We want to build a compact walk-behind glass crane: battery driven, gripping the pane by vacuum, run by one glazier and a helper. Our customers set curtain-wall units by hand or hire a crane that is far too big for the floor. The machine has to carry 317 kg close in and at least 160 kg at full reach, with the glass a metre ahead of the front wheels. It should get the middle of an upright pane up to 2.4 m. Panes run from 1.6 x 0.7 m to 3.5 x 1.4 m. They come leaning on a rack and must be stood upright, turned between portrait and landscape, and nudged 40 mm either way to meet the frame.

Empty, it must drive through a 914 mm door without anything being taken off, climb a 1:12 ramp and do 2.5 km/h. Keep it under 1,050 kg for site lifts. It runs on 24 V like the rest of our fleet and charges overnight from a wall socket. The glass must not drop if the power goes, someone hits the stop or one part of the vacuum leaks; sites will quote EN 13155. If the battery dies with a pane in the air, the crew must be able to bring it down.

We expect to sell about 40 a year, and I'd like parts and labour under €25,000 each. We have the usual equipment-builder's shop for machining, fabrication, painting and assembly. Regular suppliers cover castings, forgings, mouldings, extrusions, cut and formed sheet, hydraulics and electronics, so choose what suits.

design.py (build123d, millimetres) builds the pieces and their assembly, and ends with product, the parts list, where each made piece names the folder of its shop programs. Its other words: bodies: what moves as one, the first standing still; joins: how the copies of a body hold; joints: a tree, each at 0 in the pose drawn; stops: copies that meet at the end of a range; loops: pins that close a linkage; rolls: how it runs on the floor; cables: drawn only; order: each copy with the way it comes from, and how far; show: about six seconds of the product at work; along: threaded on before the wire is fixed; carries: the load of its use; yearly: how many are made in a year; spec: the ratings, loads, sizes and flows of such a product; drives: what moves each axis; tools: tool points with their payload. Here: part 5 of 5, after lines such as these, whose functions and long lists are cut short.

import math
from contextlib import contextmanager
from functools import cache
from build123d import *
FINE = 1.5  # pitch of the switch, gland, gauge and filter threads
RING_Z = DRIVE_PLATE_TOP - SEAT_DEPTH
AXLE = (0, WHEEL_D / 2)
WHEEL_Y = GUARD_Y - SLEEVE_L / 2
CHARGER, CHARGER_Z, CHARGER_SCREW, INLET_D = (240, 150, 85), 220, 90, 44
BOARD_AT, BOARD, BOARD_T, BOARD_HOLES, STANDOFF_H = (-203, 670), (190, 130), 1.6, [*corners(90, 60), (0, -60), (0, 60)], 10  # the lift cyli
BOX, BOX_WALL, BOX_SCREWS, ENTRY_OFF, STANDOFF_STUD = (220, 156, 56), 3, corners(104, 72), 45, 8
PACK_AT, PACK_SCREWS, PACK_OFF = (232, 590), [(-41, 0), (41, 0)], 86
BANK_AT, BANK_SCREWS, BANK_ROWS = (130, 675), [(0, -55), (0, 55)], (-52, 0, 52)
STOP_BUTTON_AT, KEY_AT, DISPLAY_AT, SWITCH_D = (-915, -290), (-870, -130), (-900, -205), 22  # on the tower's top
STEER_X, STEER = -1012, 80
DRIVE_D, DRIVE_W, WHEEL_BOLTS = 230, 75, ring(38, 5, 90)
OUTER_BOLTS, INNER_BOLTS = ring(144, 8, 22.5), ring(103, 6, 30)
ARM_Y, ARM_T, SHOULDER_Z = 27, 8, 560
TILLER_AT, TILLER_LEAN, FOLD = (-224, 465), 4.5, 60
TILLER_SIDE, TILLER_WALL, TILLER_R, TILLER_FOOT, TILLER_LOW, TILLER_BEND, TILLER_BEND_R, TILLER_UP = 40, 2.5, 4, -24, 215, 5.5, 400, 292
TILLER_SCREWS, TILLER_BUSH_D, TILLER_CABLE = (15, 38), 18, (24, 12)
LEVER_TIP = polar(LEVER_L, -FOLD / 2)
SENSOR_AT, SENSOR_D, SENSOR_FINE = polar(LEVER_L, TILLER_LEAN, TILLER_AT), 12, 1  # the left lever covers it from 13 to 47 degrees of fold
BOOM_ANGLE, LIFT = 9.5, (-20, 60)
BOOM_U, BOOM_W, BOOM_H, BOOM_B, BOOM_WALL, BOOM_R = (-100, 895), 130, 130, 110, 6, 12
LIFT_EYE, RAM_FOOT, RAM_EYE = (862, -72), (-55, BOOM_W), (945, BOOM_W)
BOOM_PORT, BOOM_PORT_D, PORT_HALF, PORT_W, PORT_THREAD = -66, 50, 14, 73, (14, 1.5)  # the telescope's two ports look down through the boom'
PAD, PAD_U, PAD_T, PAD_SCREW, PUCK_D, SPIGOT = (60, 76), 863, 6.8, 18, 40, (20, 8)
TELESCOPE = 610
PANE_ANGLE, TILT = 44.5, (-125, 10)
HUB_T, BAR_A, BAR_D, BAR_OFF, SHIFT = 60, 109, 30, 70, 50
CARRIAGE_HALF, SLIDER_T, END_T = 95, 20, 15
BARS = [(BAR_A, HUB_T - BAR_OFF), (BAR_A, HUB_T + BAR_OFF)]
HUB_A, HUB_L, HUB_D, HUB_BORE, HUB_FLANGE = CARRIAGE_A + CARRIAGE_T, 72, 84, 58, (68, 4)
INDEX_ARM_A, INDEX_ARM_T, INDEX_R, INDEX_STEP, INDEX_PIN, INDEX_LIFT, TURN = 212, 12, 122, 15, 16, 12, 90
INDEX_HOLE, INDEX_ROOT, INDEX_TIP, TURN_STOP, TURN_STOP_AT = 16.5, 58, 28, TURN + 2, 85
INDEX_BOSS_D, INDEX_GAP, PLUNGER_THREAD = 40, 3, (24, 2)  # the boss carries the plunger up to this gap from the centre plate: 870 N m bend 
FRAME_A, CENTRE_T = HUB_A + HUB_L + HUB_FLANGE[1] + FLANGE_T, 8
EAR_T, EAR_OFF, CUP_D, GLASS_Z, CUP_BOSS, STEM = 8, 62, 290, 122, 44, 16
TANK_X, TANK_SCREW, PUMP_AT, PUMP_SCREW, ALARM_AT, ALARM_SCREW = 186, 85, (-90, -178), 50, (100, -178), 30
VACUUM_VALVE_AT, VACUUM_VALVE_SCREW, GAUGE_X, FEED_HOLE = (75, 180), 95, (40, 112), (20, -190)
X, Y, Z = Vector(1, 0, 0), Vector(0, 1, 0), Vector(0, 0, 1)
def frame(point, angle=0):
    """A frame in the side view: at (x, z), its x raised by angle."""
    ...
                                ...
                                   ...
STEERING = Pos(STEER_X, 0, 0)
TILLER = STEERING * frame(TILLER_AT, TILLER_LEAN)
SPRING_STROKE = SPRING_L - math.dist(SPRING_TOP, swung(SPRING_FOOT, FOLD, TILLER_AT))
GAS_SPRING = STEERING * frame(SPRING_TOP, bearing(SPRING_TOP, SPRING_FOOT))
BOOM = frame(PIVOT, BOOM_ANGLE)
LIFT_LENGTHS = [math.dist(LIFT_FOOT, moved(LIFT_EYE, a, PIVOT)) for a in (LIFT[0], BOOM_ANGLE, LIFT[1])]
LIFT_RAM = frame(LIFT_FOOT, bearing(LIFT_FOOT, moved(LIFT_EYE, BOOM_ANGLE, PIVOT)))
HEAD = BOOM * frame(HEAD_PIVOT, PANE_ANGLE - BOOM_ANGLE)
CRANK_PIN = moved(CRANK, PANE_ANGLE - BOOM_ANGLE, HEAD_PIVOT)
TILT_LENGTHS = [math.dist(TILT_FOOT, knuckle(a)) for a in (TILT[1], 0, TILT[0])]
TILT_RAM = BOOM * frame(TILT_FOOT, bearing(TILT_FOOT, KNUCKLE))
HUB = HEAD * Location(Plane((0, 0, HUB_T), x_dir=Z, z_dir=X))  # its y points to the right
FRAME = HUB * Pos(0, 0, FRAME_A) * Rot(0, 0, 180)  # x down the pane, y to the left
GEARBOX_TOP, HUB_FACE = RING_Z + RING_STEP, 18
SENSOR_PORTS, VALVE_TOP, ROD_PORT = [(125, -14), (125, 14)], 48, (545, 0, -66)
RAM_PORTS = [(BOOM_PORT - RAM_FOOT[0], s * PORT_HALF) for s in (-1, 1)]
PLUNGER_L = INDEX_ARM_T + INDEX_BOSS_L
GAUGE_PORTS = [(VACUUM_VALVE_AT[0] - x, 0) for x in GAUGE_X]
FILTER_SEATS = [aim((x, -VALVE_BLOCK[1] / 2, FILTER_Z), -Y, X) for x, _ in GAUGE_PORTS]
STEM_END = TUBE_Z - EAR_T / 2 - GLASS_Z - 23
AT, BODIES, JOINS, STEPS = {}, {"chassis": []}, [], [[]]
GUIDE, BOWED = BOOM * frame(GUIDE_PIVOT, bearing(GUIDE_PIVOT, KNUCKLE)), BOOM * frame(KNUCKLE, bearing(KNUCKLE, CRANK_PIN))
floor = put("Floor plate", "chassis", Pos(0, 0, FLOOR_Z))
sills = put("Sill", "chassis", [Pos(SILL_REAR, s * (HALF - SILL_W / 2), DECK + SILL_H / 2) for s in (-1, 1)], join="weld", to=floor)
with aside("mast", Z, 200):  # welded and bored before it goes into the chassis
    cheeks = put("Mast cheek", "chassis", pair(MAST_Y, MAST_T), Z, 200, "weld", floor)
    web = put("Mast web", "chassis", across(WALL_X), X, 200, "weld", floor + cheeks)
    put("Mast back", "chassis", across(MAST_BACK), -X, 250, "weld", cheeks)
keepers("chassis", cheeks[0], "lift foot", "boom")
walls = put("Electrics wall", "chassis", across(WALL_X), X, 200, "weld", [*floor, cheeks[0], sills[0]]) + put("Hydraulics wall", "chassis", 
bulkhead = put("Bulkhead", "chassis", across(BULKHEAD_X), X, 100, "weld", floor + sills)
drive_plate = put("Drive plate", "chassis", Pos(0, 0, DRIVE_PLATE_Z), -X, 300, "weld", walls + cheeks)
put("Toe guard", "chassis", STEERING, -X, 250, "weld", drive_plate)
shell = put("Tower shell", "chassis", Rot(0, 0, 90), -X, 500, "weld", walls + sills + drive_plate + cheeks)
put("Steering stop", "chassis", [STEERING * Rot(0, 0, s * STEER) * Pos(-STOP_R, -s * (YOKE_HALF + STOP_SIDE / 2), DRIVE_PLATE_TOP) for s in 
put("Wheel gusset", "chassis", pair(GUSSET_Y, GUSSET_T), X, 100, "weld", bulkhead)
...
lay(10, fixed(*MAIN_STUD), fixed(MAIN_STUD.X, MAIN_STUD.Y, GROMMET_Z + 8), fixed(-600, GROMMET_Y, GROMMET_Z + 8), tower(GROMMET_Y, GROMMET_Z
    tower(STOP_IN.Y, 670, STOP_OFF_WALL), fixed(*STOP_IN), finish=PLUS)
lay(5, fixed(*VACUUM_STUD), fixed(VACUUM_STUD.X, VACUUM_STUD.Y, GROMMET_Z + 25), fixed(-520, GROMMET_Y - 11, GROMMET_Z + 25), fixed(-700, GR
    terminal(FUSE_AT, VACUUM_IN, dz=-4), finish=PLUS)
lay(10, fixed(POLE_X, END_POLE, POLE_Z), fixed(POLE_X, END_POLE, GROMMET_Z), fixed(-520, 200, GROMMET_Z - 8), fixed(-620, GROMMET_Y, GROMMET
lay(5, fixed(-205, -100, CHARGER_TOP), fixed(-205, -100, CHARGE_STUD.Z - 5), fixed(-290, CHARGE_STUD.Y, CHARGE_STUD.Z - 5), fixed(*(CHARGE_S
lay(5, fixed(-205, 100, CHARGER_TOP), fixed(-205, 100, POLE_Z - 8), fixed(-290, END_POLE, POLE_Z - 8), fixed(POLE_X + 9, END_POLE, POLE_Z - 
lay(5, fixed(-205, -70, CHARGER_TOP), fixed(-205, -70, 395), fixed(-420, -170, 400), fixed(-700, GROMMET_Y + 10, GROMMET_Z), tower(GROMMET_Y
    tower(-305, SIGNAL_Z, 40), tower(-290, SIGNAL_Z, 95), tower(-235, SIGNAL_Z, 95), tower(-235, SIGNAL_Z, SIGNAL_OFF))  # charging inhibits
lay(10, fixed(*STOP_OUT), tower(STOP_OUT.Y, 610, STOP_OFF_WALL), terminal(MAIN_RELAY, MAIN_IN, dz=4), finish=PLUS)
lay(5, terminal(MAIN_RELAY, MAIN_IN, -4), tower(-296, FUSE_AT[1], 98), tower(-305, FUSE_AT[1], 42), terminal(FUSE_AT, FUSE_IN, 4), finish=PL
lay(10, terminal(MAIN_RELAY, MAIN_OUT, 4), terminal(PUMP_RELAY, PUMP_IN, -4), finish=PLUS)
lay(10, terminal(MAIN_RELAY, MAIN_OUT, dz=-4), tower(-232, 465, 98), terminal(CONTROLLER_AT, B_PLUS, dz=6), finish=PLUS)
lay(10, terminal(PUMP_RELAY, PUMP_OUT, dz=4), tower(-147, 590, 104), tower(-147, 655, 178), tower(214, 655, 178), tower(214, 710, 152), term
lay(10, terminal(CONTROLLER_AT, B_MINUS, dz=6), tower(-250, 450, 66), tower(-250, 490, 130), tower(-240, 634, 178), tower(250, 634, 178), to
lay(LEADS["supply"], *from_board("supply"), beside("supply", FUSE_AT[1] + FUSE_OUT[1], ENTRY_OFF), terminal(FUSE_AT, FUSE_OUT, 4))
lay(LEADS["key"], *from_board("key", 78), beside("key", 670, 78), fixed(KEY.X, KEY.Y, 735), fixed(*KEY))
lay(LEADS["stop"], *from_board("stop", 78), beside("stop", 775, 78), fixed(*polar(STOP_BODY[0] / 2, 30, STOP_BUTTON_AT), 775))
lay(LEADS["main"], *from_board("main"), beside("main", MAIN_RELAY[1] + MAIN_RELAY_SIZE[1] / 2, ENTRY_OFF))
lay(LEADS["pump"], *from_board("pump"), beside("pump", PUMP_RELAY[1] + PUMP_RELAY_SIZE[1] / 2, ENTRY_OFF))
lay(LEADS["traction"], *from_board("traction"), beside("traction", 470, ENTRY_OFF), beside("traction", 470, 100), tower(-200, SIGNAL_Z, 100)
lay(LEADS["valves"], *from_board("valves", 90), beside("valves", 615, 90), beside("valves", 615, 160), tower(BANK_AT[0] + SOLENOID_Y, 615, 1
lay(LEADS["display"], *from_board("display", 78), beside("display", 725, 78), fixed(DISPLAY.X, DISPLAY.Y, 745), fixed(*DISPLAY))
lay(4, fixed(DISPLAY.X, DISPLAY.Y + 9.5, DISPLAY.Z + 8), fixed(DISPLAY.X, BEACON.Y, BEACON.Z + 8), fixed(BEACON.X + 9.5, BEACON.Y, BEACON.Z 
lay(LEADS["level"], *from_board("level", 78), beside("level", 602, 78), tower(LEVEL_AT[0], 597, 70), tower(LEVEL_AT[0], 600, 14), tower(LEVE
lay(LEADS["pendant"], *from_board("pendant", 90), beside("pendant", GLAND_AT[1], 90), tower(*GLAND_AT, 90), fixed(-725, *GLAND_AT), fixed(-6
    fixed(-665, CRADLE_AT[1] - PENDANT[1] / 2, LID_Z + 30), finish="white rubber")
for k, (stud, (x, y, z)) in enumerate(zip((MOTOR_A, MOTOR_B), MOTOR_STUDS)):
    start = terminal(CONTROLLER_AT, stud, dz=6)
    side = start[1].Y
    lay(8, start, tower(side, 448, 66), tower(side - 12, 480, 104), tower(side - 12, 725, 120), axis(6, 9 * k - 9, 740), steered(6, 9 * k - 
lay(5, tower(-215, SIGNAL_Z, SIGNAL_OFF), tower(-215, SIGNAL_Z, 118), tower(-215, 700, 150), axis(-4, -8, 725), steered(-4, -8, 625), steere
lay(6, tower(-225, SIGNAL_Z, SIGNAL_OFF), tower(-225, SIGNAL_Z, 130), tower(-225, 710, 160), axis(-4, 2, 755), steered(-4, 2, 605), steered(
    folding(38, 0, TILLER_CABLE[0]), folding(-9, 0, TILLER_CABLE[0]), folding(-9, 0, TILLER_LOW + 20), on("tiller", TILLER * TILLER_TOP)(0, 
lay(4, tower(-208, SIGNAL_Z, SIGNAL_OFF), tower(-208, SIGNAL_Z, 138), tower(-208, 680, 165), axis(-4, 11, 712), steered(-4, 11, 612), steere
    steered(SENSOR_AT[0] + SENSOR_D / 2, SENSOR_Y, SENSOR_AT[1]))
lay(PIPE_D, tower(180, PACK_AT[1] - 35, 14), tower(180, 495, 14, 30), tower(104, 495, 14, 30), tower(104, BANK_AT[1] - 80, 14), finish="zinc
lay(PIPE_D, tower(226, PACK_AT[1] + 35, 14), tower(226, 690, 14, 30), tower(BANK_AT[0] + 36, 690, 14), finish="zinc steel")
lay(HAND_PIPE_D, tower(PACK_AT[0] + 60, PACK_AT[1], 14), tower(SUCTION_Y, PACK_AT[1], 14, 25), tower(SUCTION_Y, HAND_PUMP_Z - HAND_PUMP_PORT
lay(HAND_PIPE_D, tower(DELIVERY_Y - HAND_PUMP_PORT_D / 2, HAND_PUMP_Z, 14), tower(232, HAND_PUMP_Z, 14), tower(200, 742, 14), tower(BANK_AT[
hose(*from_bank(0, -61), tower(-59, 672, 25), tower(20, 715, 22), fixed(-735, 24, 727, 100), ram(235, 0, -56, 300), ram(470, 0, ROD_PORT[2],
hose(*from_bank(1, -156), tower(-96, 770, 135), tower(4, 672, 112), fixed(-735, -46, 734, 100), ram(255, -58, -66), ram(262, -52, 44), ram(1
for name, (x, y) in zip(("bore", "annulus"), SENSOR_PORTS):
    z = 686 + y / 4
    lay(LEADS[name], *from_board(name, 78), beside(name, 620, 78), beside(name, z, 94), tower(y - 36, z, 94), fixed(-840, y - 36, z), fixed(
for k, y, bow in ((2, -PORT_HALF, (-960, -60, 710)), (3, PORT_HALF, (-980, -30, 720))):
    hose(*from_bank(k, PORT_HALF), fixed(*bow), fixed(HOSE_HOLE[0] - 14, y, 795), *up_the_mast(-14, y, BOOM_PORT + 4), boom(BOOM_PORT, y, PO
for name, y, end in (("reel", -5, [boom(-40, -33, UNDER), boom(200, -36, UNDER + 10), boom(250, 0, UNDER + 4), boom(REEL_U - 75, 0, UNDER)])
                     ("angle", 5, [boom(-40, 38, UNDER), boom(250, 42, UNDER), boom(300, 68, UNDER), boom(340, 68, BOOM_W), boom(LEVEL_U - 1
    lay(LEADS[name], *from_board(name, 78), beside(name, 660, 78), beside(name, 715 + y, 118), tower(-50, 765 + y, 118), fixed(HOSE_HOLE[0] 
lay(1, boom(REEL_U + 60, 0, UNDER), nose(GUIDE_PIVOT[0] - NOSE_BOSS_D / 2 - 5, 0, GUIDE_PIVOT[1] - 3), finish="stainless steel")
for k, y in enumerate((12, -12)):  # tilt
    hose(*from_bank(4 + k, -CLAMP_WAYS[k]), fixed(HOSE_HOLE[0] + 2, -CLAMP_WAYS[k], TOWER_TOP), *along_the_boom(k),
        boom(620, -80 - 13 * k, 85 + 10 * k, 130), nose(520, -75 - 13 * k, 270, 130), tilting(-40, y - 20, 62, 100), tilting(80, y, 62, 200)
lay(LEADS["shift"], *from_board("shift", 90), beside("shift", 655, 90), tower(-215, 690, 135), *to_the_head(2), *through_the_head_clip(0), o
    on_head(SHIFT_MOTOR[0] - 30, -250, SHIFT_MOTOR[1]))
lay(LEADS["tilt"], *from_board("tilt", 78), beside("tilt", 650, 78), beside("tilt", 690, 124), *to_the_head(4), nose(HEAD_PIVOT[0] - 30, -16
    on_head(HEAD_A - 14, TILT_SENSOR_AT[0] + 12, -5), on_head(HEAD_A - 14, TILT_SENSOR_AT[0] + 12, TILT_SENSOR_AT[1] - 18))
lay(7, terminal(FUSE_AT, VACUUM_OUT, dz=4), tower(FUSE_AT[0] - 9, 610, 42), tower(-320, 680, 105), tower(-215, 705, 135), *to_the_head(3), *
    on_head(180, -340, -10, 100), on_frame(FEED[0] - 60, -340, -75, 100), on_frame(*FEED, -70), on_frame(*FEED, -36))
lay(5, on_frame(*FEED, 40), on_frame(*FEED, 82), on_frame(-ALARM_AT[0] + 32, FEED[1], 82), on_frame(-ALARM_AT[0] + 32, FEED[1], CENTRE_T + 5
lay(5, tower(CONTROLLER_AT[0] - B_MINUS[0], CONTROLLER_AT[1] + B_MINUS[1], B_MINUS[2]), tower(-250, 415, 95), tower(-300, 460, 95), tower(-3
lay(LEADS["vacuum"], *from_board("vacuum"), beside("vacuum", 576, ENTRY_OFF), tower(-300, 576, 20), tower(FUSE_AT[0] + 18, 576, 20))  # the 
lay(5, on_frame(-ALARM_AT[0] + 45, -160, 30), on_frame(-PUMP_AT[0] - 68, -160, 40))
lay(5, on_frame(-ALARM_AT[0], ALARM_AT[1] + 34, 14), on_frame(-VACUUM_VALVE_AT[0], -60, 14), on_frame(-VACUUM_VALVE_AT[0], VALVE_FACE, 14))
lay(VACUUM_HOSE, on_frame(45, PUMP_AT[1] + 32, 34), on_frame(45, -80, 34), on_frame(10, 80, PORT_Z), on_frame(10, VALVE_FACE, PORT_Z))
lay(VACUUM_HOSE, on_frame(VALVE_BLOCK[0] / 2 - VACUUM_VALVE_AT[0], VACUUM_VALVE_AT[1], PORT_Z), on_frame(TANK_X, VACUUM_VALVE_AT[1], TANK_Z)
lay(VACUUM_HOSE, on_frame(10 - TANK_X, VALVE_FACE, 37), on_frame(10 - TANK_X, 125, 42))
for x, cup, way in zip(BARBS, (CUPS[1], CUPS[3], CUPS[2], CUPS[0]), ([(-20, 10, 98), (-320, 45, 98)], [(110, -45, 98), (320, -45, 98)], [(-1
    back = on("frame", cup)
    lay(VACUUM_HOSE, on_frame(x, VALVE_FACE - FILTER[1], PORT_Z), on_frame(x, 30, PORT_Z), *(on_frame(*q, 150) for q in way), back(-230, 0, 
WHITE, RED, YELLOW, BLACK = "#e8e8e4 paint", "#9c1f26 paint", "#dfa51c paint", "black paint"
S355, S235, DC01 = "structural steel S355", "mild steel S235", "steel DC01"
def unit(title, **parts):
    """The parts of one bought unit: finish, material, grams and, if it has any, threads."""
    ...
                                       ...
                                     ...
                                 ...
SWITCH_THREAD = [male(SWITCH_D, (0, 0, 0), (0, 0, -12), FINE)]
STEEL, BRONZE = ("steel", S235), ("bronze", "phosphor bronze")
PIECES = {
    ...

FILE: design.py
    **unit("brass standoff M3 x 10, male and female", Standoff=("brass", "brass C360", 2, [male(3, (0, 0, 0), (0, 0, -STANDOFF_STUD)), female(3, (0, 0, STANDOFF_H), (0, 0, STANDOFF_H - 7))])),
    **unit("rubber grommet for a 40 mm hole", Wall_grommet=("black rubber", "rubber EPDM", 8)),
    **unit("rubber grommet for a 64 mm hole", Hose_grommet=("black rubber", "rubber NBR", 12)),
    **unit("flanged graphite-plugged bronze bush 30 x 36 x 34, ISO 4379", Boom_bush=(*BRONZE, 115)),
    **unit("flanged graphite-plugged bronze bush 25 x 31 x 27.5", Nose_bush=(*BRONZE, 72)),
    **unit("wrapped PTFE-lined bush 25 x 28 x 12, ISO 3547", Link_bush=(*BRONZE, 13)),
    **unit("PTFE-lined linear plain bush 30 x 36 x 20 with wiper", Bar_bush=("black plastic", "PTFE", 40)),
    **unit("flanged graphite-plugged bronze bush 50 x 58 x 34, ISO 4379", Hub_bush=(*BRONZE, 235)),
    **unit("flanged wrapped bush 16 x 18 x 8.7, ISO 3547", Tiller_bush=(*BRONZE, 7)),
    **unit("spoked iron wheel 254 x 76 with polyurethane tread, 900 kg", Front_wheel=(RED, "cast iron", 6200), Front_tyre=("#242024 rubber", "TPU", 1100)),
    **unit("ball bearing 6206-2RS, 30 x 62 x 16", Bearing_inner=("steel", "bearing steel 100Cr6", 70), Bearing_outer=("steel", "bearing steel 100Cr6", 130)),
    **unit("four-point ball slewing ring 170 x 320 x 37, sealed", Slewing_outer_ring=("blackened steel", "alloy steel 42CrMo4", 7200), Slewing_inner_ring=("blackened steel", "alloy steel 42CrMo4", 7300)),
    **unit("pallet-truck drive unit: motor 24 V 1200 W with Hall sensor, 25:1 helical and bevel gearbox, spring-applied brake 24 V",
           Drive_gearbox=("dark grey paint", "cast iron", 14000, feet(10, -22, INNER_BOLTS, GEARBOX_TOP)), Drive_motor=("aluminium", "aluminium A380", 13000), Drive_brake=("blackened steel", S235, 2500),
           Drive_hub=("steel", "alloy steel 42CrMo4", 2400, feet(10, 22, WHEEL_BOLTS, HUB_FACE))),
    **unit("drive wheel 230 x 75 with polyurethane tread", Drive_wheel=("dark grey paint", "cast iron", 4200), Drive_tyre=("#242024 rubber", "TPU", 1200)),

    **unit("tiller control head 24 V with thumb throttles, horn and belly switch", Belly_button=("#9c1f26 plastic", "PA6", 80),
           Tiller_head=("black plastic", "PA6-GF30", 1600, [female(6, (TILLER_WALL - TILLER_SIDE / 2, 0, -z), (TILLER_WALL + 16 - TILLER_SIDE / 2, 0, -z)) for z in TILLER_SCREWS])),
    **unit("gas spring 8/19, 60 stroke, 600 N", Gas_spring_barrel=(BLACK, S235, 110), Gas_spring_rod=("chrome", "steel C45", 50)),  # 18.5 N m at full fold, against 13.7 of weight
    **unit("inductive proximity switch 24 V, M12 x 1, 4 mm range, side outlet", Tiller_switch=("stainless steel", "stainless steel 304", 20, [male(SENSOR_D, (0, 0, 0), (0, 0, -ARM_T), SENSOR_FINE)])),
    **unit("hydraulic cylinder 63/35 x 410, 210 bar, with counterbalance valve and bushed eyes", Lift_barrel=(WHITE, S355, 9500, feet(12, -10, SENSOR_PORTS, VALVE_TOP)), Lift_rod=("#303236 paint", "steel C45", 5500)),
    **unit("hydraulic cylinder 40/25 x 610, 210 bar, with holding valve", Telescope_rod=("chrome", "steel C45", 3400),
           Telescope_barrel=(BLACK, S355, 6500, [female(PORT_THREAD[0], (x, y, PORT_W - BOOM_W), (x, y, PORT_W - BOOM_W + 13), PORT_THREAD[1]) for x, y in RAM_PORTS])),
    **unit("hydraulic cylinder 63/28 x 176, 210 bar, with holding valve and bushed eyes", Tilt_barrel=(RED, S355, 6000), Tilt_rod=("chrome", "steel C45", 2700)),
    **unit("linear actuator 24 V 100 W, 100 stroke, 4000 N at 6 mm/s, self-locking trapezoidal screw, limit switches", Shift_actuator=("#8c9092 paint", "aluminium A380", 2600),
           Shift_rod=("chrome", "stainless steel 304", 600, [male(12, (BAR_A, HUB_T, -CARRIAGE_HALF + 5), (BAR_A, HUB_T, -CARRIAGE_HALF - 17))])),
    **unit("spring-loaded index plunger M24 x 2 with hardened pin 16", Index_pin=("blackened steel", "alloy steel 42CrMo4", 150),
           Index_plunger=("blackened steel", "steel C45", 85, [male(PLUNGER_THREAD[0], (0, 0, 0), (0, 0, PLUNGER_L), PLUNGER_THREAD[1])])),
    **unit("hydraulic power pack 24 V 2200 W, 5 l/min at 150 bar, 4 l tank, filter, relief valve at 175 bar", Power_pack=("dark grey paint", "aluminium 6061-T6", 17000, feet(10, 20, PACK_SCREWS))),
    **unit("valve bank 24 V, three pressure-compensated proportional 4/3 valves of 20 W with detented hand overrides, 0.1 to 5 l/min, bypass compensator, normally open dump valve, "
           "and a hand-pump port behind a check valve", Valve_bank=("aluminium", "aluminium 6061-T6", 4800, feet(8, 20, BANK_SCREWS))),
    **unit("hydraulic hand pump for emergency lowering, 8 cm3 a stroke, with lever, check valves and relief valve at 175 bar", Hand_pump=(WHITE, "aluminium 6061-T6", 950)),
    **unit("pressure sensor 250 bar, 24 V, 4-20 mA, M12", Pressure_sensor=("stainless steel", "stainless steel 304", 50, [male(12, (0, 0, 0), (0, 0, -9))])),
    **unit("traction motor controller 24 V 150 A with precharge, main-contactor driver and weld check, and inputs for forward, reverse, speed limit, torque limit and inhibit", Traction_controller=("black plastic", "aluminium A380", 1300)),
    **unit("contactor 24 V 150 A with coil suppressor", Contactor=("black plastic", "PBT-GF30", 450)),
    **unit("contactor 24 V 250 A with coil suppressor", Main_contactor=("black plastic", "PBT-GF30", 800)),
    **unit("fuse block 24 V with a 15 A fuse, and through terminals for the vacuum feed, minus and data", Fuse_block=("black plastic", "PBT-GF30", 180)),
    **unit("emergency stop and battery disconnect switch 24 V 250 A with two positive-opening auxiliary contacts", Stop_button=("red plastic", "PA6", 380)),
    **unit("keyed panel socket 22 mm with its plug, 4 poles, 24 V 10 A, IP67", Frame_socket=("black plastic", "PA6", 45, SWITCH_THREAD)),
    **unit("ring nut M22 x 1.5 for panel switches", Switch_nut=("zinc steel", S235, 10, [female(SWITCH_D, (0, 0, 0), (0, 0, 5), FINE)])),
    **unit("key switch 22 mm, 24 V 10 A", Key_switch=("chrome", "zinc", 70, SWITCH_THREAD)),
    **unit("load, slope and charge display 24 V, RS-485, with buzzer and beacon output, 22 mm stem", Load_display=("black plastic", "PC", 70, SWITCH_THREAD)),
    **unit("LED warning beacon 24 V 2 W, 48 mm, clear lens, 22 mm stem", Beacon=("white plastic", "PC", 60, SWITCH_THREAD)),
    **unit("self-adhesive EPDM sponge strip 20 x 6", Battery_strip=("black rubber", "rubber EPDM", 12)),
    **unit("battery-pole clamp with fuses of 200 A, 30 A and 7.5 A side by side, 24 V", Pole_fuse=("red plastic", "PBT-GF30", 140)),
    **unit("sealed deep-cycle lead-acid battery 12 V 120 Ah, BCI group GC12", Battery=("dark grey plastic", "PP", 40000)),
    **unit("sealed double-insulated charger 24 V 20 A with mains fuse, inlet and travel-inhibit contact", Charger=("aluminium", "aluminium A380", 4000, feet(8, 16, [(-CHARGER_SCREW, 0), (CHARGER_SCREW, 0)]))),
    **unit("control pendant 24 V, RS-485, with four proportional levers, grip button, two release buttons, hard-wired two-channel emergency stop, rubber feet and a 3 m coiled cord",
           Pendant=("#e6cf22 plastic", "PA6", 900), Pendant_guard=("black plastic", "PA6", 300), Pendant_stop=("red plastic", "PA6", 30)),
    **unit("draw-wire length sensor 24 V, 4-20 mA, 1.5 m", Wire_reel=("#4a4248 paint", "aluminium A380", 600)),  # 603 are out with the boom in, 1213 at full stroke
    **unit("inclinometer sensor 24 V, 4-20 mA", Inclinometer=("black plastic", "PBT-GF30", 90)),
    **unit("inclinometer sensor 24 V, 4-20 mA, 360 degrees", Tilt_sensor=("black plastic", "PBT-GF30", 90)),
    **unit("two-axis inclinometer sensor 24 V, 4-20 mA, 15 degrees", Level_sensor=("black plastic", "PBT-GF30", 90)),
    **unit("vacuum reserve tank 0.8 l", Vacuum_tank=(BLACK, "aluminium 6061-T6", 550, feet(6, 14, [(0, -TANK_SCREW), (0, TANK_SCREW)]))),
    **unit("diaphragm vacuum pump 24 V 60 W", Vacuum_pump=(BLACK, "aluminium A380", 1700, feet(6, 14, [(-PUMP_SCREW, 0), (PUMP_SCREW, 0)]))),
    **unit("vacuum controller and alarm 24 V, RS-485, with stand-by cell", Vacuum_alarm=("grey plastic", "ABS", 400, feet(6, 14, [(-ALARM_SCREW, 0), (ALARM_SCREW, 0)]))),
    **unit("two-circuit vacuum valve block 24 V with, in each, check valve, tank port, latching 3/2 grip and release valve, and vacuum switch", Vacuum_valves=("aluminium", "aluminium 6061-T6", 1100,
           feet(6, 14, [(-VACUUM_VALVE_SCREW, 0), (VACUUM_VALVE_SCREW, 0)]) + [female(14, (x, y, 0), (x, y, 14), FINE) for x, y in GAUGE_PORTS] + [female(14, at.position, spot(at, z=-14), FINE) for at in FILTER_SEATS])),
    **unit("vacuum filter and water trap 32 x 60, M14 x 1.5, with two 6 mm barbs", Vacuum_filter=("grey plastic", "PC", 45, [male(14, (0, 0, 0), (0, 0, -11), FINE)])),
    **unit("vacuum gauge 50 mm, M14 x 1.5", Vacuum_gauge=("stainless steel", "stainless steel 304", 110, [male(14, (0, 0, -4), (0, 0, -CENTRE_T - 11), FINE)])),
    **unit("vacuum cup 290 mm, 84 kg, on a steel M16 stem", Cup_pad=("black rubber", "rubber EPDM", 1000), Cup_plate=("aluminium", "aluminium A356", 1500, [male(STEM, (0, 0, STEM_END), (0, 0, STEM_END + 24))])),
    **{name: {**piece, "prop": True} for name, piece in unit("glazed curtain-wall unit", Window_frame=("#26232a paint", "aluminium 6063-T6", 45000), Window_glass=("clear", "glass", 125000)).items()},
}


def joint(name, kind, on, moves, place, axis, span=None, **more):
    return {"name": name, "type": kind, "on": on, "moves": moves, "at": list(place.position), "axis": list(axis), **({"range": list(span)} if span else {}), **more}


def stroke(lengths): return (lengths[0] - lengths[1], lengths[2] - lengths[1])
def loop(a, b, place): return {"between": [a, b], "at": list(place.position), "axis": list(Y)}


PAYLOAD = 317
product = {
    "name": "Walk-behind glazing robot, 317 kg",
    "yearly": 40,
    "pieces": PIECES,
    "bodies": BODIES,
    "joins": JOINS,  # every screw without a lock nut is also set with threadlocker
    "joints": [
        joint("steer", "hinge", "chassis", "yoke", STEERING * Pos(0, 0, RING_Z + 19), Z, (-STEER, STEER), holds_by="hand"),  # let go, it stays by the tyre's friction
        joint("drive", "hinge", "yoke", "drive wheel", DRIVE_AXLE, Y),
        joint("tiller", "hinge", "yoke", "tiller", TILLER, -Y, (0, FOLD), holds_by="hand"),
        joint("gas spring swing", "hinge", "yoke", "gas spring", GAS_SPRING, Y),
        joint("gas spring stroke", "slide", "gas spring", "gas spring rod", GAS_SPRING, heading(GAS_SPRING, 1), (-SPRING_STROKE, 0), holds_by=["Gas spring barrel-1", "Gas spring rod-1"]),  # the gas pushes it out, up to the tiller's stop
        joint("right wheel", "hinge", "chassis", "right wheel", Pos(AXLE[0], -WHEEL_Y, AXLE[1]), Y),
        joint("left wheel", "hinge", "chassis", "left wheel", Pos(AXLE[0], WHEEL_Y, AXLE[1]), Y),
        joint("lift", "hinge", "chassis", "boom", BOOM, -Y, (LIFT[0] - BOOM_ANGLE, LIFT[1] - BOOM_ANGLE)),
        joint("lift cylinder swing", "hinge", "chassis", "lift cylinder", LIFT_RAM, -Y),
        joint("lift cylinder stroke", "slide", "lift cylinder", "lift rod", LIFT_RAM, heading(LIFT_RAM, 1), stroke(LIFT_LENGTHS)),
        joint("telescope", "slide", "boom", "inner boom", BOOM * frame((PAD_U, BOOM_W)), U, (0, TELESCOPE)),
        joint("tilt", "hinge", "inner boom", "head", HEAD, -Y, TILT),  # nearer its dead centres the linkage has too little lever; with the boom, the pane turns from face down to face up
        joint("guide link swing", "hinge", "inner boom", "guide link", GUIDE, -Y),
        joint("bowed link swing", "hinge", "guide link", "bowed link", BOWED, -Y),
        joint("tilt cylinder swing", "hinge", "inner boom", "tilt cylinder", TILT_RAM, -Y),
        joint("tilt cylinder stroke", "slide", "tilt cylinder", "tilt rod", TILT_RAM, heading(TILT_RAM, 1), stroke(TILT_LENGTHS)),
        joint("shift", "slide", "head", "carriage", HEAD * frame(BARS[0]), Y, (-SHIFT, SHIFT)),
        joint("index", "slide", "carriage", "index pin", HUB * Pos(INDEX_R, 0, INDEX_ARM_A), -N, (0, INDEX_LIFT), holds_by=["Index plunger-1", "Index pin-1"]),
        joint("rotate", "hinge", "carriage", "frame", HUB * Pos(0, 0, HUB_A + HUB_L / 2), N, (-TURN_STOP, TURN_STOP), after={"index": INDEX_LIFT}, holds_by=["Index pin-1", "Centre plate-1"]),
    ],
    "loops": [
        loop("gas spring rod", "tiller", TILLER * frame(LEVER_TIP)),
        loop("lift rod", "boom", BOOM * frame(LIFT_EYE)),
        loop("bowed link", "head", BOOM * frame(CRANK_PIN)),
        loop("tilt rod", "guide link", BOWED),
    ],
    "stops": [
        {"joint": "steer", "at": -STEER, "between": ["Yoke plate-1", "Steering stop-1"]},
        {"joint": "steer", "at": STEER, "between": ["Yoke plate-1", "Steering stop-2"]},
        {"joint": "tiller", "at": 0, "between": ["Tiller tube-1", "Tiller stop-1"]},
        {"joint": "tiller", "at": FOLD, "between": ["Tiller lever-1", "Tiller stop-1"]},
        *({"joint": "telescope", "at": at, "between": ["Telescope rod-1", "Telescope barrel-1"]} for at in (0, TELESCOPE)),
        *({"joint": "shift", "at": at, "between": ["Shift rod-1", "Shift actuator-1"]} for at in (-SHIFT, SHIFT)),
        *({"joint": "index", "at": at, "between": ["Index pin-1", "Index plunger-1"]} for at in (0, INDEX_LIFT)),
        *({"joint": "rotate", "at": at, "between": [f"Turn stop-{k}", "Index arm-1"]} for k, at in enumerate((-TURN_STOP, TURN_STOP), 1)),
    ],
    "rolls": {"along": [1, 0, 0], "wheels": [["drive", "Drive tyre-1"], ["right wheel", "Front tyre-1"], ["left wheel", "Front tyre-2"]], "driven_by": "drive"},
    # A cylinder is rated at 150 bar and peaks at 175, on its shortest lever and on the side that takes the load. Its "brake" is a holding
    # valve, and the side shift's is its self-locking screw
    "drives": [
        {"joint": "drive", "by": ["Drive motor-1", "Drive hub-1"], "rated": 160, "peak": 400, "speed": 385, "brake": True},
        {"joint": "lift", "by": ["Lift barrel-1", "Lift rod-1"], "rated": 10000, "peak": 11700, "speed": 5, "brake": True},
        {"joint": "telescope", "by": ["Telescope barrel-1", "Telescope rod-1"], "rated": 11400, "peak": 13400, "speed": 50, "brake": True},
        {"joint": "tilt", "by": ["Tilt barrel-1", "Tilt rod-1"], "rated": 1470, "peak": 1720, "speed": 6, "brake": True},
        {"joint": "shift", "by": ["Shift actuator-1", "Shift rod-1"], "rated": 4000, "peak": 5000, "speed": 6, "brake": True},
    ],
    # The limiter weighs the load from the lift cylinder's pressures, the boom's angle and length and the head's tilt. It passes 317 kg with
    #   the boom in, at any tilt, and less with reach: 185 kg level and fully out. A reading under the empty boom's own weight blocks the
    #   telescope's way out. Each vacuum circuit alone must hold the pane (EN 13155), so on every site it is set to 168 kg until the cups are doubled.
    # From load, pose and slope it works out the tipping angle, with the side shift counted as out and the pane 100 off centre, and stops
    #   lift, telescope, tilt and shift 4 degrees short of it: 317 kg goes overhead at full boom angle on a floor within 0.5 degrees, and
    #   to 40 degrees of boom on a cross fall of 3. Moves that widen the margin stay free.
    # Only the drive wheel brakes, so in every pose travel is cut where it needs a friction over 0.2 to hold: at 2 degrees with 317 kg, at
    #   5 empty. Only the way back then stays free, and from half that slope on the machine creeps (0.15 m/s, drive and braking held to
    #   100 N m, but drive to 120 N m when empty). It also creeps with the boom out or over 20 degrees or the pump running, makes 0.4 m/s at most with a load, and stands
    #   with the boom over 40 degrees or under 200 kg on the drive wheel. Beacon and buzzer warn ahead of each cut
    "tools": [{"on": "Centre plate-1", "at": list(spot(FRAME, z=GLASS_Z)), "payload_kg": PAYLOAD}],
    "carries": [{"on": [f"Cup pad-{k}" for k in (1, 2, 3, 4)], "newtons": round(PAYLOAD * 9.81)}],

    # 24 V traction rail: batteries, 200 A fuse on the plus pole, the stop button's 250 A disconnect, 250 A main contactor; 35 mm2.
    #   The charger feeds that pole through a 30 A fuse.
    #   Drive motor, 60 A, peak 150: traction controller, two 16 mm2 leads down the steering axis. The controller charges its capacitors
    #   from its key line, then closes the main contactor with its own driver, and opens it on a fault in its bridge.
    #   Brake, 1 A, and Hall sensor; throttles, horn and belly switch; tiller switch: the controller's signal plug, three cables down the
    #   same axis. With the tiller upright or fully down, the controller cuts the drive and drops the brake.
    #   Pump motor, 115 A: 150 A pump contactor, two 25 mm2 leads behind the mast. Travel is at creep (25 A) while it runs.
    # 24 V control rail: behind the disconnect, 15 A fuse, the board's supply plug, surge clamp. Each cable has a keyed plug of its own.
    #   Key circuit, 2.7 A: 5 A fuse on the board, key switch. It feeds the 5 V converter, the sensors, the pendant, the display and its beacon.
    #   Emergency stop, two channels: each runs from a switch on the board through one contact of the tower's and one of the pendant's
    #   button to the coil of a force-guided relay. The processors pulse each channel and read both back, with the relays' break contacts,
    #   so a crushed cord or a welded contact is found and the other channel still stops. The two relays lie in series in three rails:
    #   Valve rail, 3.3 A: six proportional coils (0.8 A, PWM, three at a time) and the dump valve (0.8 A), on transistors.
    #   Shift rail, 4.2 A: 7.5 A fuse, two reversing relays, one cable along the boom, and back through a transistor and the shunt, which
    #   an amplifier reads at 0.5 V an ampere. The shift runs alone, and is cut 1 A over its running current, or at 5.5 A; the relays change over without current.
    #   Drive rail, 2.1 A: the controller's key line, the coils of main contactor (0.6 A) and pump contactor (0.5 A), and the forward,
    #   reverse, speed and torque signals. So either button, or either processor, cuts pump, drive, valves and side shift, and applies the brake.
    #   Two pressure sensors, length sensor, and the inclinometers on boom, head and chassis: 4-20 mA, a cable each; a broken lead reads 0
    #   and stops all powered motion.
    #   Pendant, display and vacuum controller: one RS-485 bus, with a TVS array at each plug; it bears a short to the battery (32 V).
    # 24 V vacuum rail: its own 7.5 A fuse on the plus pole, beside the 200 A fuse, so neither a stop nor another fuse drops the glass. One
    #   cable along the boom takes it, with the bus, to a socket on the frame and the vacuum controller, which runs the pump (2.5 A) and
    #   releases only on both release buttons.
    # Without power, the hand pump and the valves' hand knobs draw the boom in, tilt the head and lower the load, under the holding valves' control.
    "cables": CABLES,
    "order": STEPS[0],
    "show": [
        {"move": {"tiller": 30, "steer": 35}, "seconds": 0.6},
        {"move": {"steer": 0, "drive": 200}, "seconds": 1},
        {"move": {"tiller": 0, "index": INDEX_LIFT}, "seconds": 0.4},
        {"move": {"rotate": TURN}, "seconds": 1.2},
        {"move": {"index": 0}, "seconds": 0.2},
        {"move": {"lift": 25, "tilt": -25 - PANE_ANGLE}, "seconds": 1.5},
        {"move": {"telescope": 400}, "seconds": 0.9},
        {"move": {"shift": SHIFT}, "seconds": 0.5},
    ],
    "spec": {"grams": 907000, "volts": 24},
}
